**Product**
An overhead travelling welding robot: a six-axis arm that runs along a gantry, with a roll-in turnover trolley below it.

**Who needs it, and why**
- Fabricators who weld brackets along the side tubes of tubular frames.
- They need the floor free for trolleys and want to turn the work without a crane.

**Volume and maker**
- 20 installations a year.
- The maker is a steel fabricator with a machine shop and an outside foundry. Its laser table takes 3 m, and it can't grind gear teeth.

**Robot**
- Payload 50 kg at the tool flange, ISO 9409-1-80-6-M8.
- Reach at least 1.8 m from first axis to wrist centre.
- Travel at least 5 m, at 1.5 m/s.
- Axes 1 to 3 at 175°/s, 4 and 5 at 250°/s, 6 at 355°/s.
- Repeatability 0.2 mm, travel included.
- Two shifts a day, in spatter and grinding dust.

**Site**
- Bay 9.5 m long and 4.0 m high.
- 2.2 m clear under the beam and the parked arm; 5.5 m clear between the columns at the floor.
- The installer's crane lifts 3 t.
- Supply 400 V three-phase, 9 kW.
- Control cabinet, torch and wire feeder come from others. The cabinet stands at one end of the gantry.
- The user's weld cable (17 mm), gas hose (8 mm) and wire liner (10 mm) travel with the arm.

**Trolley**
- Holds two round side tubes of 25 to 45 mm, 144 mm apart between centres, up to 40 kg together.
- Tubes lie 800 to 1,050 mm above the floor.
- One person turns the work by hand, and it stays at any angle.

**Safety**
- ISO 10218-1.
- Unguarded drive nips at least 2.7 m up (ISO 13857).

---

**What the arm asks of the gantry**

The carriage and arm should come to about 960 kg, so 1,010 kg moves with the payload. Stretched straight out from the beam, the arm tilts its carriage with an estimated 7.5 kN m. That moment, more than the weight, shapes the beam, rails and carriage.

**Why the arm hangs sideways**

The obvious place is under the beam, with the first axis (J1) upright and free of weight. Stacked up, that needs 2,200 clear + 150 for the shoulder hub + 640 from shoulder to base + 500 of beam + 507 of cable way. This is 3,997 mm before any carriage, so it won't fit under 4.0 m.

I mount the arm on the beam's front face instead, with J1 level at 2,768 mm. A half turn of J1 parks the shoulder above its axis, and the lowest part between the columns is then the arm plate at 2,493 mm. The price is that J1 carries the arm's weight.

**A beam that won't twist**

The beam is a welded S355 box, 500 × 300 mm, with 15 mm flanges and 12 mm webs. The same steel as an I-section sags as little but has about 1/230 of the plain torsional stiffness. With the carriage at mid-span the box twists about 0.26 mrad, or 0.8 mm at the outstretched arm's tool flange. It sags 0.5 mm under the moving load: 9.9 kN × 7.3³ m³ / 48EI.

The skins are butt welded from 2.6 m lengths to suit the laser table. The columns are tapered boxes of 12 mm plate, 520 × 800 mm at the foot and 400 mm square at the head.

**Running 6 m at 1.5 m/s**

A ball screw loses. With a 40 mm lead it must turn at 2,250 rpm, and a 50 mm screw of this length whips at a few hundred. I use a bought module 3 rack with a 25-tooth pinion, a 10:1 gearbox and a 22 N m motor. Full speed is 3,820 rpm of the motor's 4,000. The force is 22 × 10 / 0.0375 = 5.9 kN, or 5.5 kN after losses.

Two ground flat rails carry 26 rollers. The tilt puts 7.5 / 0.314 = 24 kN on each rail. Four rollers share it beside the arm, so each takes 6 kN of its 29 kN rating. Eccentric studs take up play, and a push screw sets the rack mesh.

At each end a flag trips a sensor 170 mm before the buffer, and the drive should stop within 125 mm. An unbraked carriage brings ½ × 1,010 × 1.5² = 1.1 kJ to a 1.6 kJ buffer. The motor's spinning rotor adds to that, so its share has to be worked out and the buffer tested.

**Six axes, and the one that is tight**

Each reducer is a bought cycloidal unit with its own main bearings. J1 to J4 have hollow shafts, driven through bought ground spur gears. Torques below allow a fifth for losses.

- **J1:** stretched sideways with 50 kg, it needs an estimated 3,620 N m. The motor gives 30 × 167 × 0.8 = 4,010, but the reducer is rated 3,700. The remaining 80 N m allows about 160 mm of tool overhang at full payload.
- **J2:** it needs roughly 2,400 N m by estimate. The motor gives 2,960 and the reducer is rated 2,500.
- **J3:** the payload asks 50 × 9.81 × 1.21 = 594 N m, and with the links about 950. The reducer is rated 1,270.
- **J4 and J5:** the payload at the flange asks 50 × 9.81 × 0.175 = 86 N m. The motors give 256 and 209.
- **J6:** its 130 N m rating holds 50 kg up to 260 mm off the axis.

J1's main bearings also see roughly 4 kN m of tilt when the arm reaches out. The supplier must confirm that.

**Castings where the shape is, plate where it isn't**

At 20 a year, sand casting suits housings that combine gear rooms, motor seats and cable ways. Base, turret, lower arm, elbow and wrist are cast iron. The forearm is A356 aluminium, because each kilogram 1.6 m out costs J1 about 16 N m. Castings need draft, machining stock and cores that can be held. Thick feet and stop bosses need chills in the mould.

Beam, columns, riser and trolley are cut plate and tube, welded. The rail seats and the riser's end faces are milled after welding. The turret hood, battery cover and junction box are printed in PA12, which needs no mould.

**Motors inside the forearm**

Motors behind the elbow would need concentric shafts through J4, where the cables go. The J5 and J6 motors therefore lie in the forearm and drive through angle gearboxes and belts. J6 continues through a cross shaft and mitre gears.

**Cables that roll and twist**

Arm power runs in two 23 mm cables. At 7.5 diameters each needs a 173 mm bend radius, and the chain gives 195 mm at mid-height. A cable that lies on the chain's inner wall gets only 168 mm, so its maker must allow 7.3 diameters or the chain's radius must grow, and its life is to be tested. Three further grooves in the clamps take the user's weld cable, gas hose and liner.

Inside the arm, loose greased wires pass through the hollow joints. J4 turns ±360° over 512 mm of straight loom, which is 703°/m. Clips on the joint's axis keep that twist away from the plugs.

**A trolley turned by hand**

Eight locators hold the two tubes in vees, with a toggle clamp over each vee. A bought 12:1 hand gearbox with a load brake turns the fixture. The work's share at the handle is 40 × 9.81 × 0.12 / 12 / 0.22 = 18 N before friction. The fixture also carries hangers, an apron and a braced tower.

The tower's brace stands on its outer side. Over the work it would let tubes in only endwise, and a frame with its rungs already welded couldn't be lifted out. The bearer under the tower runs 330 mm past the rail to carry the brace, and stays within the trolley's 1,090 mm width. A 500 N push at the tower's top bends that bearer with 500 × 0.37 = 185 N m, or 40 MPa of its 235.

**Building and servicing it**

Columns are levelled first, then the finished beam is lifted on. The carriage slides on from the end before the stops close it in. Each arm joint is built on the bench, and links are joined from the base outward. The loom goes in before the forearm, because the forearm hides its front clip. A pump greases the rack, and nipples serve the main gear rooms.

**Check against the brief**

- Payload 50 kg: to be tested. J1 has 2% in hand by estimate, and J2 little more, so the links' masses must be worked out before the reducers are ordered.
- Reach: met, 320 + 700 + √(225² + 1,016²) = 2,061 mm for 1,800 asked.
- Travel: met, 6,000 mm between the buffers and 5,660 mm between the end sensors, for 5,000.
- Speeds: met by gearing. J1 and J2 run at about 4,900 of 5,000 rpm. J1 needs 27 N m there and has 30 N m at stall, so the motors' curves must be checked, and torque at that speed is to be tested.
- Repeatability, two-shift life and resistance to dust and spatter: to be tested, once the drives' play (0.1 mm in the rack mesh alone) is summed and the lives of bearings and unhardened rails are worked out.
- Bay: met by the gantry, 8,460 of 9,500 mm long over the floor plates and 3,547 of 4,000 mm high. The arm can reach past the bay's ends and roof, so the controller must limit it.
- Clearances: met, 2,493 mm under the parked arm for 2,200, and 6,140 mm between floor plates for 5,500.
- Crane: met by estimate; the beam is about 2.2 t of 3 t.
- Supply: 400 V met. 9 kW can only be a mean, since J1 lifting at full speed takes 3,620 × 3.05 / 0.8 = 14 kW. The cabinet's specification therefore asks for an energy store that keeps the worst move's peak off the supply, and until it is fitted the controller must hold every move to a speed that 9 kW can feed. Its size has to be worked out from the worst move, and the mean is to be tested.
- Tool flange: met, six M8 holes on an 80 mm circle.
- User's lines: met as far as the carriage. From there they hang in a free loop across J1 to a conduit on the turret, and that loop is to be tested. Beyond the shoulder the user clips them to M8 holes in the lower arm.
- Tubes: met, with centres 144 mm apart and 918 to 932 mm above the floor when the fixture is upright. Upside down, 16 clamps of 3 kN hold their 392 N. A welded frame lifts out once the clamps are open, as long as its rungs miss the eight locators.
- Turning by hand and holding at any angle: to be worked out and tested, as the fixture's own imbalance adds to the work's.
- Drive nips: met, pinion no lower than 2,761 mm, against 2,700. The lower rail's rollers aren't driven but run below 2.7 m, so they go into the risk assessment. Narrow scrapers would leave 58 mm open behind that rail, enough for a hand. Its four scrapers are therefore cut wide, and fill the space between beam, covers and carriage plate. They clear the covers by 6 mm, and the nearest roller meets the rail 41 mm behind their outer face.
- ISO 10218-1: to be assessed with the cabinet. J2 and J3 have fixed stops; J1 has only a tapped hole for a limiting pin.
- Laser table and gear grinding: met, with cuts up to 2.6 of 3 m and all gears bought.
- Volume: the hours for 20 a year are still to be worked out.

One more weak spot stays open: the loom is a wearing part. Its wires' makers must confirm 703°/m, and a test must set when it is changed.

design.py (build123d, millimetres) builds the pieces and their assembly, and ends with product, the parts list, where each made piece names the folder of its shop programs. Its other words: bodies: what moves as one, the first standing still; joins: how the copies of a body hold; joints: a tree, each at 0 in the pose drawn; stops: copies that meet at the end of a range; couples: gears, screws, belts and cables; order: each copy with the way it comes from, and how far; show: about six seconds of the product at work; stands: false if it is held, hung or bolted down; mounted: what a wall, door or bench holds; slings: cloth or cord fast to two bodies; yearly: how many are made in a year; spec: the ratings, loads, sizes and flows of such a product; drives: what moves each axis; tools: tool points with their payload; harnesses: wires and cables with their ends, holds and runs, cut to length; tolerances: datums, sizes and fits that matter, by piece. Part 1 of 6:

FILE: design.py
"""Gantry-mounted welding robot: a six-axis arm hung sideways on a raised track, over a turnover trolley."""

import math
from bisect import bisect
from collections import defaultdict
from contextlib import contextmanager
from functools import cache
from itertools import accumulate
from types import SimpleNamespace as Sizes

from build123d import *


# ---------------------------------------------------------------- Sizes: columns and beam
SPAN = 7300
FLOOR_PLATE = (1160, 1320, 20)
SOLE_PLATE = (960, 1140, 30)
FOOT_PLATE = (820, 1000, 30)
SOLE_Z = FLOOR_PLATE[2]
FOOT_Z = SOLE_Z + SOLE_PLATE[2]
COLUMN_Z = FOOT_Z + FOOT_PLATE[2]
SOLE_BOLTS = [(x, y) for x in (-445, 445) for y in range(-500, 501, 200)] + [(x, y) for x in (-160, 160) for y in (-535, 535)]
FOOT_BOLTS = [(x, y) for x in (-345, 345) for y in (-420, -180, -60, 60, 180, 420)]
ANCHORS = [(x, y) for x in (-400, 0, 400) for y in (-350, 0, 350) if x or y]  # for anchor bars, cast into the floor and plug welded flush
LEVELLERS = [(x, y) for x in (-345, 345) for y in (-300, 300)]
COLUMN = Sizes(height=2410, kink=1720, wall=12, half=(260, 200), front=(-400, -100), back=(400, 300), diaphragms=(850, 1650))
HEAD_Z = COLUMN_Z + COLUMN.height
HEAD = Sizes(half=260, front=-115, back=335, thick=30, pad=20, pad_front=-68)
HEAD_SCREWS = [(x, y) for x in (-235, 235) for y in (-40, 75, 185, 300)]
BEAM = Sizes(x=-200, length=7800, face=-100, width=300, z=HEAD_Z + HEAD.thick + HEAD.pad, height=500, web=12, flange=15, lengths=3, end=20)
BEAM_TOP = BEAM.z + BEAM.height
BEAM_END = BEAM.x + BEAM.length
RIB_PITCH, RIB_THICK = 650, 10
COVER = Sizes(count=5, width=200, lip=70, wall=3, front=-272, screws=(260, 780, 1300), screw_in=191)

# ---------------------------------------------------------------- Sizes: track
CARRIAGE = Sizes(x=95, length=1570, z=2768, height=340, back=-210, thick=40, box_x=230, seat=(520, 1))
STRIKER = Sizes(width=120, height=130, thick=15, screws=(-42, 42))
CARRIAGE_FACE = CARRIAGE.back - CARRIAGE.thick
BACKING = Sizes(count=4, stock=80, depth=70, shoulder=3, upper=60, lower=45, set_back=30)
DOWEL = Sizes(d=10, length=40, fast=9.98, loose=10.02, sunk=18)
RAIL = Sizes(count=5, thick=25, height=70, screws=12, screw_in=44, gap=2, ground=0.2)  # their joints lie between those of the backing bars
RAIL_Y = BEAM.face - BACKING.depth - RAIL.thick / 2 + RAIL.ground
RAIL_EDGE = CARRIAGE.height / 2 - RAIL.gap
RACK = Sizes(count=8, module=3, teeth=103, side=30, screws=(120, 365, 605, 850), pins=(60, 910), screw_in=11, pinion=25, felt=18)
RACK_PITCH = math.pi * RACK.module
RACK_LENGTH = RACK.teeth * RACK_PITCH
RACK_LINE = CARRIAGE.z + RAIL_EDGE - RAIL.height - RACK.side + RACK.module
DRIVE_X, DRIVE_Z = 805, RACK_LINE - RACK.module * RACK.pinion / 2
RACK_X = DRIVE_X - 105 * RACK_PITCH
TRACK_LENGTH = RACK.count * RACK_LENGTH
RAIL_LENGTH, BACKING_LENGTH = TRACK_LENGTH / RAIL.count, TRACK_LENGTH / BACKING.count
RAIL_SCREWS = [(k + 0.5) * RAIL_LENGTH / RAIL.screws for k in range(RAIL.screws)]
FELT_X, FELT_Z = DRIVE_X - 17 * RACK_PITCH, RACK_LINE - RACK.module * RACK.felt / 2
DRIVE_PLATE = Sizes(width=260, height=200, thick=20, screws=[(x, y) for x in (-110, 110) for y in (-70, 70)])
GEARBOX = Sizes(size=155, length=150, pilot=120, circle=140, shaft=40, reach=97, ratio=10)
ADJUSTER = Sizes(z=2645, width=80, height=25, thick=25, screws=[(-26, 0), (26, 0)])
ROLLER = Sizes(tyre=52, width=24, stud=20, throw=1, reach=42, grip=28, lug=58, edge_in=28, top=47)
# The arm tilts the carriage with 7.5 kN m, which is 24 kN on each rail. The long boxes stand centred on the arm and share it among four rollers: 6 kN each, of 29.
SHORT_BOX = Sizes(name="Roller box", ends=(-112, 124), lugs=(-1,), faces=(35,), screws=(-43, -23, 93, 113), pins=(-6, 76))
LONG_BOX = Sizes(name="Long roller box", ends=(-298, 298), lugs=(-1, 1), faces=(-150, -50, 50, 150), screws=(-216, -100, 0, 100, 216), pins=(-194, 194))
WIPER = Sizes(thick=10, felt=6, scraper=3, screws=[(-34, 16), (-21, 16)])
ROLLER_OFF = (ROLLER.tyre + RAIL.thick) / 2 - RAIL.ground
BUFFER = Sizes(d=125, size=100, y=-245, near_z=2740, far_z=2765, plate=40, screws=[(y, z) for y in (185, 245) for z in (-40, 40)])
TRAVEL = (BEAM.x + BUFFER.size + STRIKER.thick - CARRIAGE.x, BEAM_END - BUFFER.size - STRIKER.thick - CARRIAGE.x - CARRIAGE.length)
ARM_X = 1320
RISER = Sizes(foot=(500, 310, 28), width=390, height=290, depth=200, wall=15, plate=550, thick=38, faced=2, pins=[(-228, 0), (228, 0)])  # foot and plate are faced after welding
RISER_SCREWS = [(x, y) for x in (-228, 228) for y in (-125, -50, 50, 125)]
ARM_Y = CARRIAGE_FACE + CARRIAGE.seat[1] - RISER.foot[2] - RISER.depth - RISER.thick
ROLLER_BOXES = [(SHORT_BOX, CARRIAGE.box_x), (LONG_BOX, ARM_X)]
GUARD = Sizes(x=310, z=2788, width=370, height=350, thick=4, stand_off=226, screws=[(x, y) for x in (-135, 135) for y in (-122, 100)])
PUMP = Sizes(x=280, z=2860, lead=4.6, ports=(80, 150), screws=[(-66, -25), (66, -25), (-66, 15), (66, 15)])
JUNCTION = Sizes(x=320, z=2715, width=170, height=130, depth=50, ear=10, screws=[(x, y) for x in (-93, 93) for y in (-48, 48)], hole=(-55, 0), way=40, board=(10, 0), entries=(10, -25), entry_z=15)
SENSOR_BOARD = Sizes(width=70, height=90, lamps=[(-11, y) for y in (26, 10, -6)], screws=[(x, y) for x in (-30, 30) for y in (-40, 40)], pegs=[])
# An end flag enters its fork 170 before the buffer, and stays in it while that is crushed. From 1,500 mm/s the drive stops in 125, the brake alone in 165.
FLAG = Sizes(length=240, early=170, wall=2, pad=(160, 30, 12), rise=22, screws=[(-60, 0), (60, 0)])
FLAG_IN = FLAG.early - FLAG.length / 2
FORK = Sizes(x=330, lanes=(2690, 2717, 2744), trips=(TRAVEL[0] + FLAG_IN, 140, TRAVEL[1] - FLAG_IN), screws=19, seat_screws=[(30, -30), (30, 30)])
DATUM = Sizes(screw=11, thick=5)  # screw: which of the lower cover's holds the tab

# ---------------------------------------------------------------- Sizes: cable way
TROUGH = Sizes(x=-180, count=4, length=1148, y=50, width=270, height=85)
DUCT = Sizes(x=TROUGH.x + TROUGH.count * TROUGH.length, count=3, length=1030, y=50, width=270, height=130)
SLEEPER = Sizes(side=25, length=230, inset=25, screws=(-90, 90))
TROUGH_Z, TROUGH_WALL = BEAM_TOP + SLEEPER.side, 2
CHAIN = Sizes(width=250, height=90, loop=480, bend_x=765, fixed_x=DUCT.x - 2 * SLEEPER.inset, moving_x=1060, band=6, inset=4, lid=2.5, dividers=(-56, -33, -10, 14, 46, 90), tab=50)
CHAIN_Z = TROUGH_Z + TROUGH_WALL
TRAY_Z, TRAY_THICK = CHAIN_Z + CHAIN.loop - CHAIN.height, 6
POST = Sizes(xs=(ARM_X - 115, ARM_X + 115), y=-400, side=40, wall=3, bend=120, foot=10, reach=575, screws=[(x, y) for x in (-65, 65) for y in (-35, 35)])
POST_Z = CARRIAGE.z + RISER.height / 2
POST_RISE = TRAY_Z - TRAY_THICK - POST.side / 2 - POST_Z - POST.foot
CLAMP = Sizes(length=244, width=24, bed=45, cap=20, squeeze=0.04, inlet_x=DUCT.x + 2 * DUCT.length + SLEEPER.inset, fixed_x=DUCT.x + SLEEPER.inset, moving_x=1250, front_x=1385, front_y=-260)
LANES = {"Sensor": (-70, 8), "Track feedback": (-42, 8), "Track power": (-22, 14), "Arm feedback": (2, 14), "Arm power B": (30, 23), "Arm power A": (61, 23), "Earth": (80, 4.8)}  # place in the chain, cable diameter
WELD_LANES = [(106, 17), (-100, 8), (-112, 10)]  # for the user's 70 mm2 weld cable, gas hose and wire liner
BULKHEAD = Sizes(x=7590, width=290, height=140, foot=45, wall=4, row=45, upper_row=106)
EARTH = Sizes(bar=(-28, -56), riser=(-10, 80), ring=1, washer=(6.4, 11, 0.7))  # M6 earth bolts
BRIDGE = Sizes(xs=(7220, 7420), width=266, height=110, top=195, length=40, wall=2, screw=112)

# ---------------------------------------------------------------- Sizes: arm (Z along J1, X toward the shoulder)
SHOULDER_X, SHOULDER_Z = 320, 640
LOWER_ARM = 700
ELBOW_OFFSET = 225
FOREARM = 1016
FLANGE_REACH = 175
DRAFT, STOCK = 1.5, 3
BASE = Sizes(radius=272, drum=205, step=230, top=250, wall=12, foot=35, bolt_circle=476, feet=(45, 115, -115, -45), box=400, box_half=188, box_top=315)
BASE_BOLTS = [(BASE.bolt_circle / 2 * math.cos(math.radians(a + b)), BASE.bolt_circle / 2 * math.sin(math.radians(a + b))) for a in BASE.feet for b in (-6, 6)]
PANEL = Sizes(width=360, height=196, thick=4, gasket=2, sockets=[(0, -40), (0, 70)], earth=(-55, 122),
              screws=[(x, y) for x in (-88, 88) for y in (-168, -56, 56, 168)])
CELL_HOLDERS = [(-33, 9.5), (-33, -9.5)]  # plus pins of two holders for size AA
BACKUP_BOARD = Sizes(width=78, height=58, screws=[(x, y) for x in (-34, 34) for y in (-24, 24)], pegs=[(x + u, y + v) for x, y in CELL_HOLDERS for u, v in ((2.75, 6), (49.25, -6))])
BATTERY = Sizes(width=112, height=70, depth=46, ear=10, screws=[(x, y) for x in (-36, 36) for y in (-43, 43)], board=(-11, 0), hole=(40, 0), way=18)
# Heavy-duty housings, EN 175301-801: size 10 B with 42 signal contacts; size 24 B with six modules, which are
# 4 x 40 A for each of J1 to J3, twice 8 x 16 A for J4 to J6, and 12 x 10 A for the brakes
FEEDBACK_SOCKET = Sizes(name="Feedback", sold="10 B, 42 contacts 250 V 10 A", length=73, screws=83, insert=62, hood=60, gland=30, entries=(0,))
POWER_SOCKET = Sizes(name="Power", sold="24 B, modules 690 V 40 A, 400 V 16 A and 250 V 10 A", length=120, screws=130, insert=108, hood=72, gland=40, entries=(-28, 28))  # two M32 glands, for cables of 18 to 25
ARM_SOCKETS = {"Arm feedback": FEEDBACK_SOCKET, "Arm power": POWER_SOCKET}
HOUSING = Sizes(width=43, flange=4, height=26, back=14, gland=22, body=45, pin=6, pin_off=10)
ARM_HUBS = Sizes(inner=(-150, -135), outer=-252, parting=-200, radius=(150, 118), window=(228, 172), floor=(20, 18), cap=(268, 210), cap_screws=6)
ACCESSORY_HOLES = [(x, z) for x in (-25, 25) for z in (260, 480)]  # M8, on both sides of the lower arm
ARM_PANELS = Sizes(half=52, floor=-247.5, spans=[(170, 240), (280, 362), (378, 460), (500, 565)])  # sunk into the outer side, with ribs between them
BELT_FACE, WRIST_DRIVE_Y = -105, -65
FOREARM_WINDOW = (-522, -138, 45)
FOREARM_FLANGE = Sizes(size=186, circle=160, screws=8, thick=18, pilot=120, neck=140, adapter=24)
BELT_COVER = Sizes(depth=56, half=70, end=71, wall=5, stock=2, grip=48, gasket=1, foam=3, way=(96, 24), screws=[(x, z) for x in (-498, -306, -100) for z in (-58, 58)])
NECK_STEP = FOREARM_WINDOW[0] - 4
WRIST = Sizes(hub=60, inner=-40, outer=45, room=92, ring=94, floor=12, circle=106, screws=6, bearing_x=52)
TOOL = Sizes(size=100, circle=80, recess=50, thick=25)  # ISO 9409-1-80-6-M8
HOOD = Sizes(x=(-115, 95), y=(-105, 46), height=210, wall=3, lift=10, sunk=7, grip=20, vent=(-10, 140), screws=[(-128, 10), (-70, -118), (50, -118)])

# Servo motors: stall torque and current
TRACK_MOTOR = Sizes(size=174, length=270, flange=18, pilot=114.3, circle=200, thread=12, shaft=35, reach=60, key=(10, 3), torque=22, brake=35, rpm=4000, amps=20, plug=23, kg=29)
SWING_MOTOR = Sizes(size=142, length=280, flange=16, pilot=130, circle=165, thread=10, shaft=28, reach=46, key=(8, 3), torque=30, brake=40, rpm=5000, amps=25, plug=40, kg=24)
MAIN_MOTOR = Sizes(size=142, length=230, flange=16, pilot=130, circle=165, thread=10, shaft=28, reach=46, key=(8, 3), torque=22, brake=32, rpm=5000, amps=18, plug=23, kg=19)
ELBOW_MOTOR = Sizes(size=130, length=205, flange=13, pilot=110, circle=145, thread=8, shaft=24, reach=41, key=(8, 3), torque=12, brake=14, rpm=4500, amps=9, plug=23, kg=12)
ROLL_MOTOR = Sizes(size=80, length=205, flange=8, pilot=70, circle=90, thread=5, shaft=19, reach=34, key=(6, 2.5), torque=3.2, brake=4.5, rpm=5000, amps=3, plug=17, kg=4.4)
WRIST_MOTOR = Sizes(size=80, length=145, flange=8, pilot=70, circle=90, thread=5, shaft=14, reach=22, key=(5, 2), torque=2.4, brake=3.2, rpm=6000, amps=2.5, kg=3)

# Cycloidal reducers, z from the case's seat toward the output, and the spur or belt stage ahead of each
J1 = Sizes(name="J1", size=400, pilot=340, circle=370, screws=16, thread=12, flange=45, spigot=20, length=95, carrier=290, out_circle=240, out_screws=12, out_thread=16,
           shaft=120, bore=76, ratio=38, rated=3700, kg=72, module=3, teeth=(20, 88), face=22, gear_thread=8, depth=80, room=300, tube=70, way=58, seal=(90, 10), motor=SWING_MOTOR, turn=-40, nipples=(-100, 145))
J2 = Sizes(name="J2", size=320, pilot=272, circle=297, screws=16, thread=12, flange=40, spigot=20, length=80, carrier=230, out_circle=190, out_screws=12, out_thread=16,
           shaft=120, bore=76, ratio=43, rated=2500, kg=40, module=2.5, teeth=(22, 86), face=22, gear_thread=8, depth=80, room=250, tube=70, way=60, seal=(90, 10), motor=MAIN_MOTOR, turn=-120, nipples=(90, 170))
J3 = Sizes(name="J3", size=250, pilot=210, circle=231, screws=12, thread=10, flange=32, spigot=15, length=68, carrier=175, out_circle=142, out_screws=12, out_thread=12,
           shaft=88, bore=56, ratio=44, rated=1270, kg=21, module=2, teeth=(24, 81), face=18, gear_thread=6, depth=70, room=192, tube=50, way=42, seal=(72, 8), motor=ELBOW_MOTOR, turn=90, nipples=(110, 250))
J4 = Sizes(name="J4", size=185, pilot=152, circle=169, screws=8, thread=8, flange=25, spigot=12, length=55, carrier=122, out_circle=96, out_screws=8, out_thread=10,
           shaft=72, bore=46, ratio=47, rated=410, kg=9, module=2, teeth=(32, 68), face=14, gear_thread=5, depth=60, room=146, tube=40, way=33, seal=(62, 7), motor=ROLL_MOTOR, turn=0, nipples=(100, 180))
J5 = Sizes(name="J5", size=140, pilot=115, circle=128, screws=12, thread=6, flange=18, spigot=8, length=42, carrier=92, out_circle=70, out_screws=8, out_thread=8,
           shaft=30, bore=17, ratio=109, rated=268, kg=4.2, seal=(40, 7), belt=187.5, lane=-113)
J6 = Sizes(name="J6", size=112, pilot=92, circle=102, screws=12, thread=5, flange=16, spigot=8, length=40, carrier=76, out_circle=63, out_screws=12, out_thread=6,
           shaft=24, bore=12, ratio=79, rated=130, kg=2.6, belt=425, lane=-134)
NIPPLE = Sizes(recess=20, depth=3, seat=4.8)
RECESS, PLAY, TIGHT, BACKLASH = 4, 0.04, 0.07, 0.1
LARGEST_BORED = 100  # a larger seat is finished with an end mill
MARK = Sizes(width=4, depth=2, length=6)  # zero marks: in the pose as drawn, a notch in each link faces a groove in its reducer's case
FACE_RING = Sizes(cord=2, depth=1.5, room=5.5)  # O-ring in the mouth of a bore, squeezed by a quarter
WASHERS = {6: (6.4, 12, 1.6), 16: (17, 30, 3)}  # ISO 7089
PULLEY = Sizes(teeth=40, pitch=5, width=19, flange=69, belt=15)  # HTD 5M
MITRE = Sizes(module=2, teeth=20, back=32, toe=15, bore=10, screw=27.5)
ANGLE_BOX = Sizes(side=80, pilot=40, shaft=12, screws=[(x, y) for x in (-33, 33) for y in (-20, 20)], plate=(84, 124, 5), feet=[(x, y) for x in (-26, 26) for y in (-53, 53)])
P_CLIP = Sizes(width=15, thick=1, liner=1.8, bend=1.5, hole=6.4, end=7.5, wide=17.4)
P_CLIPS = {6: (13, 4.3, 274), 8: (14, 5, 280), 12: (16, 6.2, 288), 18: (19, 7.8, 296), 35: (27.5, 11.4, 308)}  # bundle: its axis to the screw, straight rubber, degrees of rubber
LOOM_BRACKET = Sizes(wall=3, x=(-22, 8), toe=6, end=10, bundle=8, screws=(-15, 1), thread=4, depth=9)  # one on either side of J4

# ---------------------------------------------------------------- Sizes: trolley
TROLLEY = Sizes(xs=(1070, 3075), y=-1600, axis=805, width=1090, tube=80, wall=4, brace=50, brace_reach=375, castors=475, head=(240, 70), journal=40, flat=5, bush=28)
CASTOR = Sizes(height=195, plate=(140, 110), pad=10, screws=[(x, y) for x in (-52.5, 52.5) for y in (-40, 40)])
SILL_TOP = CASTOR.height + CASTOR.pad + TROLLEY.tube
SPINE = Sizes(x=(1330, 2900), tube=100, wall=5, flange=15, bearers=(1420, 1750, 2010, 2300, 2600, 2840), bar=40, rail_y=170)
CRANK = Sizes(rise=160, idler=96, radius=220, angle=33, ratios=(3, 4), case=56, arm=82, bracket=10, screws=[(x, y) for x in (-48, 48) for y in (-48, 48)])
TOGGLE_SCREWS = [(-22, 0), (22, 0)]
TOGGLE_REACH = 98
LOCATORS = (1490, 1570, 1690, 1810, 2200, 2470, 2550, 2730)  # each has a toggle clamp on either rail
WORK = Sizes(tube=40, y=SPINE.rail_y - TOGGLE_REACH, vee=45, locator=15)  # a frame's two side tubes lie in the locators' vees, under the pads; the spindles set for tubes of 25 to 45
WELD_RETURN = (60, -60)  # M12 for the return cable's lug, so that no current passes the bushes or the gearbox
TOWER = Sizes(x=2010, height=330, reach=260, brace=30, brace_reach=305, bearer=330)  # bearer: how far the one under the tower runs out past the rail, to carry the brace
HANGERS = Sizes(xs=(1690, 1925, 2540, 2800), length=350, lever=290)
APRON_X = 1955


# ---------------------------------------------------------------- Features
ADD, CUT, KEEP = Mode.ADD, Mode.SUBTRACT, Mode.INTERSECT
ON_END = (Align.CENTER, Align.CENTER, Align.MIN)
X, Y, Z = Vector(1, 0, 0), Vector(0, 1, 0), Vector(0, 0, 1)
CLEARANCE = {3: 3.4, 4: 4.5, 5: 5.5, 6: 6.6, 8: 9, 10: 11, 12: 13.5, 16: 17.5, 20: 22, 24: 26}
PITCH = {3: 0.5, 4: 0.7, 5: 0.8, 6: 1, 8: 1.25, 10: 1.5, 12: 1.75, 16: 2, 20: 2.5, 24: 3}
MIDDLE = [(0, 0)]


def polar(radius, degrees):
    return radius * math.cos(math.radians(degrees)), radius * math.sin(math.radians(degrees))


def ring_of(circle, count, start=None):
    """Places on a bolt circle; they straddle the x axis unless a start angle is given."""
    return [polar(circle / 2, (180 / count if start is None else start) + 360 * k / count) for k in range(count)]


def shifted(spots, x, y):
    return [(u + x, v + y) for u, v in spots]


def flipped(plane):
    return Plane(plane.origin, plane.x_dir, -plane.z_dir)


def moved(plane, x=0, y=0, z=0, turn=0):
    return Plane(plane.location * Pos(x, y, z) * Rot(0, 0, turn))


def block(x0, x1, y0, y1, z0, z1, mode=ADD, on=Plane.XY):
    with Locations(on.location * Pos((x0 + x1) / 2, (y0 + y1) / 2, (z0 + z1) / 2)):
        Box(abs(x1 - x0), abs(y1 - y0), abs(z1 - z0), mode=mode)


def rods(d, z0, z1, spots=MIDDLE, on=Plane.XY, mode=ADD):
    with Locations(*[on.location * Pos(x, y, min(z0, z1)) for x, y in spots]):
        Cylinder(d / 2, abs(z1 - z0), align=ON_END, mode=mode)


def holes(d, z0, z1, spots=MIDDLE, on=Plane.XY):
    rods(d, z0, z1, spots, on, CUT)


def turned(*profile, on=Plane.XY, mode=ADD):
    """Revolves corners (diameter, z) or (diameter, z, blend radius) about the plane's z axis."""
    with BuildSketch(Plane(on.origin, on.x_dir, -on.y_dir)) as half:
        outline([(d / 2, *rest) for d, *rest in profile])
    revolve(half.sketch, Axis(on.origin, on.z_dir), mode=mode)


def outline(corners):
    """A polygon in the open sketch; a corner's third number rounds it."""
    turning = sum(a[0] * b[1] - a[1] * b[0] for a, b in zip(corners, corners[1:] + corners[:1]))
    face = Face(Wire.make_polygon([c[:2] for c in (corners if turning > 0 else corners[::-1])]))
    for x, y, radius in (c for c in corners if len(c) == 3):
        face = face.fillet_2d(radius, [face.vertices().sort_by_distance((x, y, 0))[0]])
    add(face)


def prism(corners, z0, z1, on=Plane.XY, mode=ADD):
    with BuildSketch(on.offset(z0)) as shape:
        outline(list(corners))
    extrude(shape.sketch, z1 - z0, dir=on.z_dir, mode=mode)


def oblong(x0, x1, y0, y1, radius=0):
    return [(x, y, radius) if radius else (x, y) for x, y in ((x0, y0), (x1, y0), (x1, y1), (x0, y1))]


def centred(width, height, radius=0):
    return oblong(-width / 2, width / 2, -height / 2, height / 2, radius)


def plate(width, height, thick, radius=0):
    prism(centred(width, height, radius), 0, thick)


def slots(width, length, z0, z1, spots, turn=0, on=Plane.XY):
    with BuildSketch(on.offset(z0)) as shape:
        with Locations(*spots):
            SlotOverall(length, width, rotation=turn)
    extrude(shape.sketch, z1 - z0, mode=CUT)


def wrapped(*circles):
    """The face inside a band drawn anticlockwise round circles (x, y, radius)."""
    runs = []
    for (x0, y0, r0), (x1, y1, r1) in zip(circles, circles[1:] + circles[:1]):
        runs.append(math.degrees(math.atan2(y1 - y0, x1 - x0) - math.acos((r0 - r1) / math.hypot(x1 - x0, y1 - y0))))
    arcs = [[Vector(x, y) + Vector(polar(r, runs[k - 1] + f * ((runs[k] - runs[k - 1]) % 360))) for f in (0, 0.5, 1)] for k, (x, y, r) in enumerate(circles)]
    return Face(Wire([e for arc, after in zip(arcs, arcs[1:] + arcs[:1]) for e in (Edge.make_three_point_arc(*arc), Edge.make_line(arc[2], after[0]))]))


def drafted(shape, on, depth, edge=0, mode=ADD):
    """A face, or corners, drawn from the plane with casting draft; edge rounds the far rim."""
    with BuildPart() as boss:
        with BuildSketch(on) as foot:
            add(shape) if isinstance(shape, Face) else outline(shape)
        extrude(foot.sketch, abs(depth), dir=on.z_dir, taper=DRAFT)
        if edge:
            fillet(boss.faces().sort_by(Axis(on.origin, on.z_dir))[-1].edges(), edge)
    add(boss.part if depth > 0 else boss.part.mirror(on), mode=mode)


def lying_drum(*profile, on, pull):
    """A turned shape whose axis lies in the parting: both its ends fall away from there by one degree."""
    radius, z0, z1 = max(c[0] for c in profile) / 2 + 1, profile[0][1], profile[-1][1]
    lean = radius * math.tan(math.radians(1))
    with BuildPart() as drum:
        turned(*profile, on=on)
        prism([(0, z0 + 0.1), (radius, z0 + lean), (radius, z1 - lean), (0, z1 - 0.1), (-radius, z1 - lean), (-radius, z0 + lean)], -radius, radius, Plane(on.origin, pull, pull.cross(on.z_dir)), KEEP)
    add(drum.part)


def square_tube(side, wall, z0, z1, on=Plane.XY):
    with BuildSketch(on.offset(z0)) as shape:
        RectangleRounded(side, side, 2 * wall)
        RectangleRounded(side - 2 * wall, side - 2 * wall, wall, mode=CUT)
    extrude(shape.sketch, z1 - z0)


def folded(path, wall, x0, x1):
    """Sheet bent square along x. path: the corners (y, z) of one face, with the metal on its left; the inner radius is one thickness."""
    ways = [(Vector(b) - Vector(a)).normalized() for a, b in zip(path, path[1:])]
    near, far = [], []
    for k, corner in enumerate(path):
        legs = ways[max(k - 1, 0):k + 1]
        across = Vector(corner) + sum((Z.cross(way) * wall for way in legs), Vector())
        radii = [(), ()] if len(legs) == 1 else [(2 * wall,), (wall,)][::1 if legs[0].cross(legs[1]).Z > 0 else -1]
        near.append((*corner, *radii[0]))
        far.append((across.X, across.Y, *radii[1]))
    prism(near + far[::-1], x0, x1, Plane.YZ)


def spur_teeth(module, teeth, z0, z1, start=0, backlash=BACKLASH, mode=KEEP):
    """Involute teeth of 20 degrees, with one tooth at the start angle."""
    pitch, pressure = module * teeth / 2, math.radians(20)
    base, root, tip = pitch * math.cos(pressure), pitch - 1.25 * module, pitch + module
    radii = [max(base, root + 0.3 * module) * (1 - f) + tip * f for f in (0, 0.4, 1)]
    rolls = [math.acos(base / r) for r in radii]
    halves = [math.degrees((math.pi * module / 2 - backlash) / (2 * pitch) + math.tan(pressure) - pressure - math.tan(a) + a) for a in rolls]
    foot, edges = halves[0] + math.degrees(0.15 * module / root), []
    for k in range(teeth):
        at = start + 360 * k / teeth
        up, down = ([polar(r, at + side * h) for r, h in zip(radii, halves)] for side in (-1, 1))
        edges += [Edge.make_line(polar(root, at - foot), up[0]), Edge.make_three_point_arc(*up), Edge.make_line(up[2], down[2]), Edge.make_three_point_arc(*down[::-1]),
                  Edge.make_line(down[0], polar(root, at + foot)), Edge.make_line(polar(root, at + foot), polar(root, at + 360 / teeth - foot))]
    extrude(Pos(0, 0, z0) * Face(Wire(edges)), z1 - z0, dir=Z, mode=mode)


def keyway_reach(d, key):
    return d / 2 + key[1] + 0.3


def keyed_bore(d, key, z0, z1):
    holes(d, z0, z1)
    block(0, keyway_reach(d, key), -key[0] / 2, key[0] / 2, z0, z1, CUT)  # DIN 6885 keyway


def drive_flat(d, z0, z1, mode=CUT, depth=1):
    """The flat on a shaft, or the land that answers it in a bore."""
    block(d / 2 - depth, d / 2 + 0.5, -d / 3, d / 3, z0, z1, mode)


def seat(on, d, rise, lead=0):
    """A round machined face on the plane, cleared for rise above it. A bore that locates has a lead-in of 30 degrees, so deep."""
    return Sizes(on=on, d=d, rise=rise, fit=bool(lead), lead=lead, area=None)


def flat(on, x0, x1, y0, y1, rise):
    return Sizes(on=on, d=None, rise=rise, fit=False, area=(x0, x1, y0, y1))


def machine(seats):
    for s in seats:
        block(*s.area, 0, s.rise, CUT, s.on) if s.area else holes(s.d, 0, s.rise, on=s.on)
        if s.fit:
            turned((0, s.rise - s.lead - 1), (s.d, s.rise - s.lead - 1), (s.d + 2 * (s.lead + 1) * math.tan(math.radians(30)), s.rise), (0, s.rise), on=s.on, mode=CUT)


def zero_mark(face, rim):
    """Where a link has its notch. face: where it lies on its reducer, with z into the link; rim: the radius at which the notch runs out."""
    return flipped(moved(face, -rim, 0, -RECESS, 180))


def notches(*marks):
    for on in marks:
        slots(MARK.width, 2 * MARK.length, -MARK.depth, 1, MIDDLE, on=on)


# ---------------------------------------------------------------- Lofted bodies
def loft_section(x, y0, y1, z0, z1, n, mid, slope, side):
    """The outline across X at x: y0 to y1 wide at height mid, z0 to z1 high. n: 2 an ellipse, 3 full, 6 nearly square; (above, below) if they differ. Both halves lean in from mid by slope, the draft."""
    y, half, edges = (y0 + y1) / 2, (y1 - y0) / 2, []
    for high, power in zip((z1 - mid, z0 - mid), n if isinstance(n, tuple) else (n, n)):
        if abs(high) < 1e-6:
            edges.append(Edge.make_line((x, y1, mid), (x, y0, mid)))
            continue
        lean = min(slope * abs(high), 0.6 * half)
        turns = [k * math.pi / 400 for k in range(401)]
        rise = [abs(math.sin(t)) ** (2 / power) if 0 < k < 400 else 0 for k, t in enumerate(turns)]
        fine = [Vector(x, y + (half - lean * r) * math.copysign(abs(math.cos(t)) ** (2 / power), math.cos(t)), mid + high * r) for t, r in zip(turns, rise)]
        run = [0, *accumulate((b - a).length for a, b in zip(fine, fine[1:]))]
        spots = [(bisect(run, s := run[-1] * k / 12) - 1, s) for k in range(1, 12)]
        points = [fine[0], *(fine[i] + (fine[i + 1] - fine[i]) * ((s - run[i]) / (run[i + 1] - run[i])) for i, s in spots), fine[-1]]
        ways = [Vector(0, -lean, way * high).normalized() * (run[-1] / 12) for way in (1, -1)]
        edges.append(Edge.make_spline(points, ways, parameters=list(range(13)), scale=False))
    return Wire([edges[side < 0], Edge.make_line((x, y0, mid), (x, y1, mid))] if side else edges)


def rounded(s, depth, how):
    """Rows that close the end s over depth: a "dome", a barrel about "y" or "z" (which narrows at its tip, for draft), or "flat" with an edge of that radius."""
    x, y0, y1, z0, z1, n, mid = s
    y, out = (y0 + y1) / 2, []
    for f in (0.12, 0.2, 0.3, 0.4, 0.5, 0.6, 0.7, 0.8, 0.87, 0.93, 0.97, 0.99, 1):
        fy, fz = {"dome": (f, f), "y": (1, f), "z": (f, 1 - (1 - f) ** 4 * 1.3), "flat": (1, 1)}[how]
        edge = abs(depth) * (1 - f) * (how == "flat")
        out.append((x + depth * (1 - math.sqrt(1 - f * f)), y + (y0 - y) * fy + edge, y + (y1 - y) * fy - edge, mid + (z0 - mid) * fz + edge, mid + (z1 - mid) * fz - edge, n, mid))
    return out


def even(rows):
    """Rows at even steps, on curves that pass through the given ones and never overshoot them: a loft through uneven sections bulges."""
    flat = [(*r[:5], *(r[5] if isinstance(r[5], tuple) else (r[5], r[5])), r[6]) for r in rows]
    steps = [math.hypot(b[0] - a[0], max(abs(v - u) for u, v in zip(a[1:5], b[1:5]))) for a, b in zip(flat, flat[1:])]
    rates = [[(v - u) / h for u, v in zip(a, b)] for a, b, h in zip(flat, flat[1:], steps)]
    slopes = [rates[0], *([2 * p * q / (p + q) if p * q > 0 else 0 for p, q in zip(a, b)] for a, b in zip(rates, rates[1:])), rates[-1]]
    out, count = [], min(max(round(sum(steps) / 15), 20), 40)
    for i in range(count):
        s, k = i * sum(steps) / (count - 1), 0
        while k < len(steps) - 1 and s > steps[k]:
            s, k = s - steps[k], k + 1
        t, h = s / steps[k], steps[k]
        r = [(1 + 2 * t) * (1 - t) ** 2 * a + t * (1 - t) ** 2 * h * p + t * t * (3 - 2 * t) * b + t * t * (t - 1) * h * q for a, b, p, q in zip(flat[k], flat[k + 1], slopes[k], slopes[k + 1])]
        out.append((*r[:5], (r[5], r[6]), r[7]))
    return out


def laid(rows, wall, start, end, past):
    rows = [(*r[:5], r[5] if len(r) > 5 else 2.5, r[6] if len(r) > 6 else (r[3] + r[4]) / 2) for r in rows]
    if wall:
        slope = lambda k, i: (rows[min(k + 1, len(rows) - 1)][i] - rows[max(k - 1, 0)][i]) / (rows[min(k + 1, len(rows) - 1)][0] - rows[max(k - 1, 0)][0])
        rows = [(r[0], *(r[i] + wall * math.hypot(1, slope(k, i)) * (1 if i % 2 else -1) for i in range(1, 5)), *r[5:]) for k, r in enumerate(rows)]
    for way, how in ((1, start), (-1, end)):
        first, rest = (rows[0], rows[1:]) if way > 0 else (rows[-1], rows[-2::-1])
        first = (first[0] + way * (wall if how else -past * bool(wall)), *first[1:])
        rows = ((rounded(first, way * max(how[0] - wall, 1), how[1]) if how else [first]) + rest)[::way]
    return even(rows)


def lofted(rows, wall=0.0, start=None, end=None, side=0, past=1.0, draft=1.5, at=Plane.XY):
    """A smooth solid along X through rows (x, y0, y1, z0, z1, n, mid); n and mid may be left off; mid = z0 (a flat bottom) is for solid bodies with square or dome ends only.
    start, end: (depth, "dome", "y", "z" or "flat") closes that end inside the first or last x, round or with an edge radius, and the next row lies further in than depth; None cuts it square and leaves it open.
    With wall: the room inside, which runs past an open end. side: 1 or -1 gives only what lies above or below mid; a room then reaches 1 past it, so that a half shell is the one less the other. at: where X, Y and Z lie."""
    rows = [(*r[:6], r[6] - side * bool(wall)) for r in laid(rows, wall, start, end, past)]
    near = [(rows[max(k - 1, 0)], rows[min(k + 1, len(rows) - 1)]) for k in range(len(rows))]
    steep = [min(math.hypot(1, max(abs(b[1] - a[1]), abs(b[2] - a[2])) / (b[0] - a[0])), 4) for a, b in near]
    return Solid.make_loft([at * loft_section(*r, math.tan(math.radians(draft)) * s, side) for r, s in zip(rows, steep)])


# ---------------------------------------------------------------- Joint seats, each in its own casting
J1.seat = Plane((0, 0, BASE.top + J1.length), (*polar(1, J1.turn + 90), 0), -Z)
J2.seat = moved(Plane.XZ, SHOULDER_X, SHOULDER_Z, -ARM_HUBS.inner[0] - J2.length, -60)
J3.seat = moved(Plane.XZ, 0, 0, -ARM_HUBS.inner[1] - J3.length, -60)
J4.seat = Plane((125, 0, ELBOW_OFFSET), Y, X)
J5.seat = Plane((0, WRIST.inner - J5.length, 0), X, Y)
J6.seat = Plane((FLANGE_REACH - TOOL.thick - J6.length, 0, 0), Y, X)
for j in (J1, J2, J3, J4):
    j.centres = j.module * sum(j.teeth) / 2
    j.gear_top = -j.spigot - 13
    j.gear_circle = (j.shaft + j.bore) / 2
    j.pinion_hub = min(j.motor.shaft + 22, math.floor(j.module * (j.teeth[0] - 2.5)) - 1)
    j.room_back = j.gear_top - j.face - j.gear_thread - 2
    j.motor_seat = moved(j.seat, j.centres, 0, -j.depth, j.turn)
    j.grease = [polar(j.room / 2 - 18, a) for a in j.nipples]
FOREARM_ROOT = J4.seat.origin.X + J4.length + FOREARM_FLANGE.adapter - FOREARM
PANEL_SLOPE = Vector(BASE.box - BASE.box_top, 0, BASE.drum + 15)
PANEL_SEAT = Plane(Vector(-BASE.box, 0, 0) + PANEL_SLOPE / 2, PANEL_SLOPE, PANEL_SLOPE.cross(Y))
BOX_SIDE = Plane((0, BASE.box_half + 3, -STOCK), -X, (0, *polar(1, DRAFT)))
BASE_EARTHS = [moved(BOX_SIDE, 335, 75), moved(BOX_SIDE, 300, 45, turn=-90), moved(BOX_SIDE, 350, 30)]
BATTERY_SEAT = moved(BOX_SIDE, 262, 152)
BASE_PINS = [polar(252, a) for a in BASE.feet[::2]]
HUB_FACES = [moved(Plane.XZ, 0, z, -y, -60) for z, y in zip((0, LOWER_ARM), ARM_HUBS.inner)]
CAP_FACES = [moved(Plane.XZ, 0, z, -ARM_HUBS.outer) for z in (0, LOWER_ARM)]
BELT_SEAT = Plane.XZ.offset(-BELT_FACE)
TURRET_TOP = Plane.XY.offset(J1.seat.origin.Z + J1.depth)
NECK_FLOOR = 12  # the turret's wall between the hollow in its neck and the J2 reducer's seat
SERVICE_SEAT = Plane((113, 205, ELBOW_OFFSET), X, Y)
SERVICE_SCREWS = [(x, y) for x in (-38, 38) for y in (-57, 57)]
J2.range, J3.range = (-90, 135), (-205, 80)
STOP = Sizes(size=45, length=23, thread=24, sunk=28, gap=1, off=28, boss=(-22, 22), thick=15, screws=6, over=2)  # a pin on the lower arm meets a plate on the reducer's case, so many degrees past the range
for j, face, toward, way in zip((J2, J3), HUB_FACES, (150, -30), (-1, 1)):
    j.stop_radius = j.size / 2 + STOP.off
    j.stop_seat = flipped(moved(face, *polar(j.stop_radius, toward), j.flange + STOP.gap + STOP.length - j.length))
    first, last = sorted(toward + way * end for end in j.range)
    beside = STOP.over + math.degrees(math.asin(STOP.size / 2 / j.stop_radius))
    j.stop_faces = (last + beside, first + 360 - beside)
    first = round(sum(j.stop_faces) / 720 * j.screws - STOP.screws / 2)
    j.stop_screws = [(first + k + 0.5) * 360 / j.screws for k in range(STOP.screws)]
J1_STOP = Sizes(radius=200, angle=15)  # J1 turns all round, so it has no fixed stop; this hole takes the pin of a kit that limits its range (ISO 10218-1)
J1_STOP_SEAT = moved(Plane.XY, *polar(J1_STOP.radius, J1_STOP.angle), BASE.top + RECESS)


def clip(foot, side, up, post, bundle):
    """A P-clip for the loom on a hexagon post: its foot on the casting, the post's length and the bundle's diameter."""
    on = Plane(foot, side, up)
    return Sizes(on=on, post=post, bundle=bundle, at=on.from_local_coords((P_CLIPS[bundle][0], 0, post + bundle / 2 + P_CLIP.liner + P_CLIP.thick)))


def loom_bracket(on, post, height, row):
    """An angle that holds a P-clip on the z axis of its seat, at this height; its two screws stand at y = row."""
    b = LOOM_BRACKET
    leg = post + b.bundle / 2 + P_CLIP.liner + P_CLIP.thick
    return Sizes(on=on, path=[(leg, height + b.end), (leg, 0), (row + b.toe, 0)], screws=[(x, row) for x in b.screws],
                 clip=clip((-P_CLIPS[b.bundle][0], leg, height), X, -Y, post, b.bundle))


BASE_CLIP = clip((-170, -25, BASE.step - 16), Y, -Z, 100, 18)
TURRET_CLIPS = [clip((150, 10, 500), Z, Y, 10, 18), clip((185, 10, 660), X, Y, 10, 12)]
ARM_CLIP = clip((-22, ARM_HUBS.inner[0] - ARM_HUBS.floor[0] - 2, 64), X, -Y, 40, 12)
ELBOW_CLIP = clip((-100, 3, 70), X, Y, 100, 12)
CARRIAGE_CLIPS = [clip((x - CARRIAGE.x, 137, 0), Y, Z, 40, 8) for x in (600, 1000)]
FOREARM_CLIP = clip((-478, BELT_FACE, 52), -Z, -Y, 10, 6)
ELBOW_BRACKET = loom_bracket(moved(flipped(J4.seat.offset(-J4.depth)), turn=210), 40, 220, 66)  # close beside the J4 motor
FOREARM_BRACKET = loom_bracket(moved(Plane.XY, z=FOREARM_FLANGE.adapter + RECESS, turn=90), 10, 142, 29)  # on the adapter's pilot, inside the forearm
DRESS_CLIPS = [clip((x, -165, TURRET_TOP.origin.Z - 13), Y, Z, 40, 35) for x in (-45, 45)]


# ---------------------------------------------------------------- Columns
def make_floor_plate():
    with BuildPart() as part:
        plate(*FLOOR_PLATE)
        holes(16, 0, FLOOR_PLATE[2], SOLE_BOLTS)
        holes(CLEARANCE[20], 0, FLOOR_PLATE[2], ANCHORS)
    return part.part


def make_sole_plate():
    with BuildPart() as part:
        plate(*SOLE_PLATE)
        holes(CLEARANCE[16] + 2, 0, SOLE_PLATE[2], SOLE_BOLTS)
        holes(24, 0, SOLE_PLATE[2], FOOT_BOLTS)
    return part.part


def make_foot_plate():
    with BuildPart() as part:
        plate(*FOOT_PLATE)
        prism(oblong(-190, 190, -330, 330, 80), 0, FOOT_PLATE[2], mode=CUT)
        holes(CLEARANCE[24], 0, FOOT_PLATE[2], FOOT_BOLTS)
        holes(24, 0, FOOT_PLATE[2], LEVELLERS)
    return part.part


def tapering(ends, z, height=COLUMN.height):
    return ends[0] + (ends[1] - ends[0]) * min(z / height, 1)


SIDE_LEAN, BACK_LEAN = (math.atan2(a - b, COLUMN.height) for a, b in (COLUMN.half, COLUMN.back))
FRONT_LEAN = math.atan2(COLUMN.front[1] - COLUMN.front[0], COLUMN.kink)


def make_column_side():
    """Both side walls; z = 0 is the middle of the plate, so that it serves either hand."""
    rise = COLUMN.wall / 2 * math.sin(SIDE_LEAN)
    corners = [(COLUMN.front[0], rise), (COLUMN.back[0], rise), (COLUMN.back[1], COLUMN.height - rise), (COLUMN.front[1], COLUMN.height - rise), (COLUMN.front[1], COLUMN.kink)]
    with BuildPart() as part:
        prism([(y, z / math.cos(SIDE_LEAN)) for y, z in corners], -COLUMN.wall / 2, COLUMN.wall / 2)
    return part.part


def column_inside(z):
    return tapering(COLUMN.half, z) - COLUMN.wall / 2 * (1 + 1 / math.cos(SIDE_LEAN))


def column_wall(lean, z0, z1):
    """A wall between the two sides, from height z0 to z1; z = 0 is its outer face."""
    low, high = z0 + COLUMN.wall * math.sin(lean), z1
    with BuildPart() as part:
        prism([(side * column_inside(z), (z - z0) / math.cos(lean)) for side, z in ((-1, low), (1, low), (1, high), (-1, high))], -COLUMN.wall, 0)
    return part.part


def make_column_back():
    return column_wall(BACK_LEAN, 0, COLUMN.height)


def make_column_front():
    return column_wall(FRONT_LEAN, 0, COLUMN.kink)


def make_column_neck():
    return column_wall(0, COLUMN.kink, COLUMN.height)


def make_diaphragm(level):
    z = COLUMN.diaphragms[level] + RIB_THICK
    front, back = tapering(COLUMN.front, z, COLUMN.kink) + COLUMN.wall / math.cos(FRONT_LEAN), tapering(COLUMN.back, z) - COLUMN.wall / math.cos(BACK_LEAN)
    with BuildPart() as part:
        prism(oblong(-column_inside(z), column_inside(z), front, back, 30), 0, RIB_THICK)
        holes(200, 0, RIB_THICK, [(0, (front + back) / 2)])
    return part.part


def make_head_plate():
    with BuildPart() as part:
        prism(oblong(-HEAD.half, HEAD.half, HEAD.front, HEAD.back, 10), 0, HEAD.thick)
        holes(CLEARANCE[16] + 2, 0, HEAD.thick, HEAD_SCREWS)
    return part.part


# ---------------------------------------------------------------- Beam
def make_beam_pad():
    with BuildPart() as part:
        prism(oblong(-HEAD.half, HEAD.half, HEAD.pad_front, HEAD.back, 10), 0, HEAD.pad)
        holes(16, 0, HEAD.pad, HEAD_SCREWS)
    return part.part


BEAM_PIECE = BEAM.length / BEAM.lengths  # the laser's table takes 3 m, so the skins are butt welded from three lengths
COVER_LENGTH = BEAM.length / COVER.count
COVER_SCREWS = [k * COVER_LENGTH + x for k in range(COVER.count) for x in COVER.screws]

RIB_SIZE = (BEAM.width - 2 * BEAM.web, BEAM.height - 2 * BEAM.flange)


def make_beam_flange():
    with BuildPart() as part:
        block(0, BEAM_PIECE, 0, BEAM.width, 0, BEAM.flange)
        holes(6, 0, BEAM.flange, [(x, COVER.front + COVER.screw_in - BEAM.face) for x in COVER_SCREWS if x < BEAM_PIECE])
    return part.part


def make_beam_web():
    with BuildPart() as part:
        block(0, BEAM_PIECE, 0, RIB_SIZE[1], 0, BEAM.web)
    return part.part


def make_beam_rib():
    with BuildPart() as part:
        plate(*RIB_SIZE, RIB_THICK, 40)
        slots(120, 280, 0, RIB_THICK, MIDDLE, 90)
    return part.part


def make_beam_end(stop_z):
    with BuildPart() as part:
        plate(*RIB_SIZE, BEAM.end, 3)
        holes(16, 0, BEAM.end, shifted(BUFFER.screws, BUFFER.y - BEAM.face - BEAM.width / 2, stop_z - BEAM.z - BEAM.height / 2))
    return part.part


def make_stop_plate():
    """Takes the 70 kN with which the buffer stops an unbraked carriage from full speed."""
    with BuildPart() as part:
        prism([(-64, -64, 30), (125, -80), (275, -80, 10), (275, 80, 10), (125, 80), (-64, 64, 30)], 0, BUFFER.plate)
        holes(CLEARANCE[16], 0, BUFFER.plate, BUFFER.screws)
        holes(12, 0, BUFFER.plate)
    return part.part


def make_end_buffer():
    with BuildPart() as part:
        turned((0, -18), (12, -18), (12, 0), (BUFFER.d, 0), (BUFFER.d - 6, BUFFER.size, 14), (0, BUFFER.size))
    return part.part


def make_rail_backing(upper):
    """The bar under a rail; y = 0 is the rail's running edge. Seat and shoulder are milled on the welded beam, and the upper bars carry the rack on their shoulder."""
    rail_screws = [k * RAIL_LENGTH + x for k in range(RAIL.count) for x in RAIL_SCREWS]
    with BuildPart() as part:
        block(0, BACKING_LENGTH, -BACKING.set_back, -BACKING.set_back - (BACKING.upper if upper else BACKING.lower), -BACKING.depth, BACKING.shoulder)
        block(0, BACKING_LENGTH, 0, RAIL.ground - RAIL.height, 0, BACKING.shoulder, CUT)
        holes(12, 0, -22, [(x, -RAIL.screw_in) for x in rail_screws if x < BACKING_LENGTH])
        if upper:
            for d, depth, xs in ((8, 18, RACK.screws), (DOWEL.fast, DOWEL.sunk + 2, RACK.pins)):
                spots = [(k * RACK_LENGTH + x, -RAIL.height - RACK.screw_in) for k in range(RACK.count // BACKING.count) for x in xs]
                holes(d, 0, -depth, spots, Plane.XY.offset(BACKING.shoulder))
    return part.part


def make_guide_rail():
    spots = [(x, -RAIL.screw_in) for x in RAIL_SCREWS]
    with BuildPart() as part:
        block(0, RAIL_LENGTH, RAIL.ground - RAIL.height, -RAIL.ground, 0, RAIL.thick - 2 * RAIL.ground)
        holes(CLEARANCE[12], 0, RAIL.thick, spots)
        holes(20, 11, RAIL.thick, spots)
    return part.part


RACK_SCREWS, RACK_PINS = ([(x, RACK.side - RACK.module - RACK.screw_in) for x in xs] for xs in (RACK.screws, RACK.pins))


def make_rack():
    """y = 0 is the pitch line, and the teeth point to -y."""
    slope = math.tan(math.radians(20))
    with BuildPart() as part:
        block(0, RACK_LENGTH, -RACK.module, RACK.side - RACK.module, 0, RACK.side)
        with BuildSketch():
            with Locations(*[(k * RACK_PITCH, 0) for k in range(RACK.teeth + 1)]):
                outline([(side * (RACK_PITCH / 4 + 0.025 - y * slope), y) for side, y in ((-1, -2 * RACK.module), (1, -2 * RACK.module), (1, 1.25 * RACK.module), (-1, 1.25 * RACK.module))])
        extrude(amount=RACK.side, mode=CUT)
        holes(CLEARANCE[8], 0, RACK.side, RACK_SCREWS)
        holes(15, RACK.side - 9, RACK.side, RACK_SCREWS)
        holes(DOWEL.loose, 0, RACK.side, RACK_PINS)
    return part.part


def make_rail_cover():  # an aluminium angle, as the brake is too short for it
    with BuildPart() as part:
        prism([(0, 0), (COVER.lip, 0), (COVER.lip, COVER.wall), (COVER.wall, COVER.wall), (COVER.wall, COVER.width), (0, COVER.width)], 1, COVER_LENGTH - 1, Plane.YZ)
        holes(7.5, -COVER.wall, 0, [(x, COVER.screw_in) for x in COVER.screws], Plane.XZ)
    return part.part


def make_datum_tab():
    with BuildPart() as part:
        prism([(-30, -25, 4), (30, -25, 4), (30, 275, 4), (4, 275), (0, 269), (-4, 275), (-30, 275, 4)], 0, DATUM.thick)
        holes(CLEARANCE[6], 0, DATUM.thick)
    return part.part


FLAG_PATH = [(-70, -FLAG.wall / 2), (0, -FLAG.wall / 2), (0, FLAG.rise + 13)]


def make_sensor_flag():
    with BuildPart() as part:
        folded(FLAG_PATH, FLAG.wall, -FLAG.length / 2, FLAG.length / 2)
        slots(CLEARANCE[5], 12, 0, FLAG.wall, shifted(FLAG.screws, 0, FLAG.rise), 90, Plane.XZ)  # for setting it to the fork's slot
    return part.part


def make_flag_pad():
    with BuildPart() as part:
        plate(*FLAG.pad)
        holes(5, 0, FLAG.pad[2], FLAG.screws)
    return part.part


# ---------------------------------------------------------------- Trough and chain
def make_sleeper(screws):
    with BuildPart() as part:
        plate(SLEEPER.side, SLEEPER.length, SLEEPER.side)
        holes(6, 0, SLEEPER.side, [(0, y) for y in screws])
    return part.part


def channel_path(sizes):
    half = sizes.width / 2
    return [(-half, sizes.height), (-half, 0), (half, 0), (half, sizes.height)]


def make_trough(sizes):
    with BuildPart() as part:
        folded(channel_path(sizes), TROUGH_WALL, 1, sizes.length - 1)
        holes(7.5, 0, TROUGH_WALL, [(x, y) for x in (SLEEPER.inset, sizes.length - SLEEPER.inset) for y in SLEEPER.screws])
        if sizes is DUCT:
            holes(7.5, -DUCT.width, DUCT.width, [((x + BRIDGE.length / 2 - DUCT.x) % DUCT.length, BRIDGE.screw) for x in BRIDGE.xs], Plane.XZ)
    return part.part


def make_duct_bridge():
    with BuildPart() as part:
        folded(channel_path(BRIDGE), BRIDGE.wall, 0, BRIDGE.length)
        holes(7.5, -BRIDGE.width, BRIDGE.width, [(BRIDGE.length / 2, BRIDGE.top - BRIDGE.screw)], Plane.XZ)
    return part.part


BULKHEAD_PATH = [(-BULKHEAD.foot, 0), (0, 0), (0, BULKHEAD.height)]
BULKHEAD_FACE = Plane.XZ.offset(BULKHEAD.wall)
BULKHEAD_SPOTS = {"Arm power": (-61, BULKHEAD.row), "Arm feedback": (-45, BULKHEAD.upper_row), "Track power": (105, BULKHEAD.row), "Track feedback": (88, BULKHEAD.upper_row), "Sensor": (120, BULKHEAD.upper_row)}
ROUND_SOCKETS = {"Sensor": 12, "Track feedback": 12, "Track power": 23}


def make_bulkhead():
    with BuildPart() as part:
        folded(BULKHEAD_PATH, BULKHEAD.wall, -BULKHEAD.width / 2, BULKHEAD.width / 2)
        holes(CLEARANCE[6], 0, BULKHEAD.wall, [(-y, -30) for y in SLEEPER.screws + EARTH.bar])
        for cable, spot in BULKHEAD_SPOTS.items():
            on = moved(BULKHEAD_FACE, *spot)
            if cable in ROUND_SOCKETS:
                holes(SOCKET_THREAD[ROUND_SOCKETS[cable]] + 0.4, -BULKHEAD.wall, 0, on=on)
            else:
                prism(centred(ARM_SOCKETS[cable].length + 2, HOUSING.width + 2, 4), -BULKHEAD.wall, 0, on, CUT)
                holes(4, -BULKHEAD.wall, 0, feed_through_screws(ARM_SOCKETS[cable]), on)
    return part.part


def socket_screws(s):
    return centred(s.screws, 32)


def feed_through_screws(s):
    return centred(s.length + 20, 40)


SOCKET_THREAD = {12: 16, 23: 25}


def lever_pins(s, z):
    rods(HOUSING.pin, -s.length / 2 - 4, s.length / 2 + 4, [(0, z)], Plane.YZ)


def make_locking_lever(s):  # drawn shut; it draws the hood's pins down to the socket's
    half, pins = s.length / 2 + 0.3, [HOUSING.height + way * HOUSING.pin_off for way in (-1, 1)]
    with BuildPart() as part:
        prism([(-7, pins[0] - 7, 3), (8, pins[0] - 7, 3), (32, pins[1] - 6, 2), (32, pins[1] + 7, 2), (-7, pins[1] + 7, 3)], -half - 2, half + 2, Plane.YZ)
        block(-half, half, -10, 28, 0, 60, CUT)
        slots(HOUSING.pin, 20 + HOUSING.pin, -half - 2, half + 2, [(-10, z) for z in pins], on=Plane.YZ)
    return part.part


def make_heavy_duty_socket(s):
    with BuildPart() as part:
        plate(s.length + 20, HOUSING.width, HOUSING.flange, 4)
        plate(s.length, HOUSING.width, HOUSING.height, 4)
        lever_pins(s, HOUSING.height - HOUSING.pin_off)
        holes(CLEARANCE[4], 0, HOUSING.flange, socket_screws(s))
        prism(centred(s.insert + 4, 36, 2), HOUSING.height - 12, HOUSING.height, mode=CUT)
        prism(centred(s.insert, 30), -HOUSING.back, HOUSING.height - 1)  # contact insert
    return part.part


def cable_glands(s, z):
    for on in (moved(Plane.XY, x) for x in s.entries):
        prism(ring_of((s.gland - 4) / math.cos(math.radians(30)), 6, 0), z, z + 7, on)
        turned((0, z), (s.gland - 6, z), (s.gland - 6, z + HOUSING.gland, 4), (0, z + HOUSING.gland), on=on)


def make_heavy_duty_hood(s):
    """z = 0 is the socket's mouth."""
    with BuildPart() as part:
        plate(s.length, HOUSING.width, s.hood, 4)
        fillet(part.edges().group_by(Axis.Z)[-1], 1)
        prism(centred(s.insert + 4, 36, 2), -10, 0)
        prism(centred(s.insert, 30), -10, 0, mode=CUT)
        lever_pins(s, HOUSING.pin_off)
        cable_glands(s, s.hood)
    return part.part


def make_feed_through(s):
    """The chain's cables end in its closed back; its mouth, toward -z, takes the hood of the cabinet's cable."""
    with BuildPart() as part:
        plate(s.length + 34, 54, HOUSING.flange, 5)
        prism(centred(s.length, HOUSING.width, 4), -HOUSING.height, HOUSING.body)
        holes(CLEARANCE[4], 0, HOUSING.flange, feed_through_screws(s))
        prism(centred(s.insert + 4, 36, 2), -HOUSING.height, 12 - HOUSING.height, mode=CUT)
        prism(centred(s.insert, 30), 1 - HOUSING.height, 0)  # contact insert
        cable_glands(s, HOUSING.body)
    return part.part


def make_round_socket(size):
    """A coupler with a mouth on either side of the wall."""
    thread = SOCKET_THREAD[size]
    mouth = [(size, 4), (size, 18), (size - 2, 18), (size - 2, 6), (size - 6, 6), (size - 6, 17), (0, 17)]
    with BuildPart() as part:
        turned(*((d, -10 - z) for d, z in mouth[::-1]), (thread, -14), (thread, 0), (thread + 6, 0), (thread + 6, 4), *mouth)
    return part.part


def chain_band(inset, y0, y1, mode):
    """The chain's loop seen from the side, inset from its two faces."""
    outer, inner = CHAIN.loop / 2 - inset, CHAIN.loop / 2 - CHAIN.height + inset
    fixed, moving = CHAIN.fixed_x - CHAIN.bend_x, CHAIN.moving_x - CHAIN.bend_x
    with BuildSketch(Plane.XZ.offset(y0)) as side:
        with BuildLine():
            ThreePointArc((0, outer), (-outer, 0), (0, -outer))
            Polyline((0, -outer), (fixed, -outer), (fixed, -inner), (0, -inner))
            ThreePointArc((0, -inner), (-inner, 0), (0, inner))
            Polyline((0, inner), (moving, inner), (moving, outer), (0, outer))
        make_face()
    extrude(side.sketch, y1 - y0, dir=-Y, mode=mode)
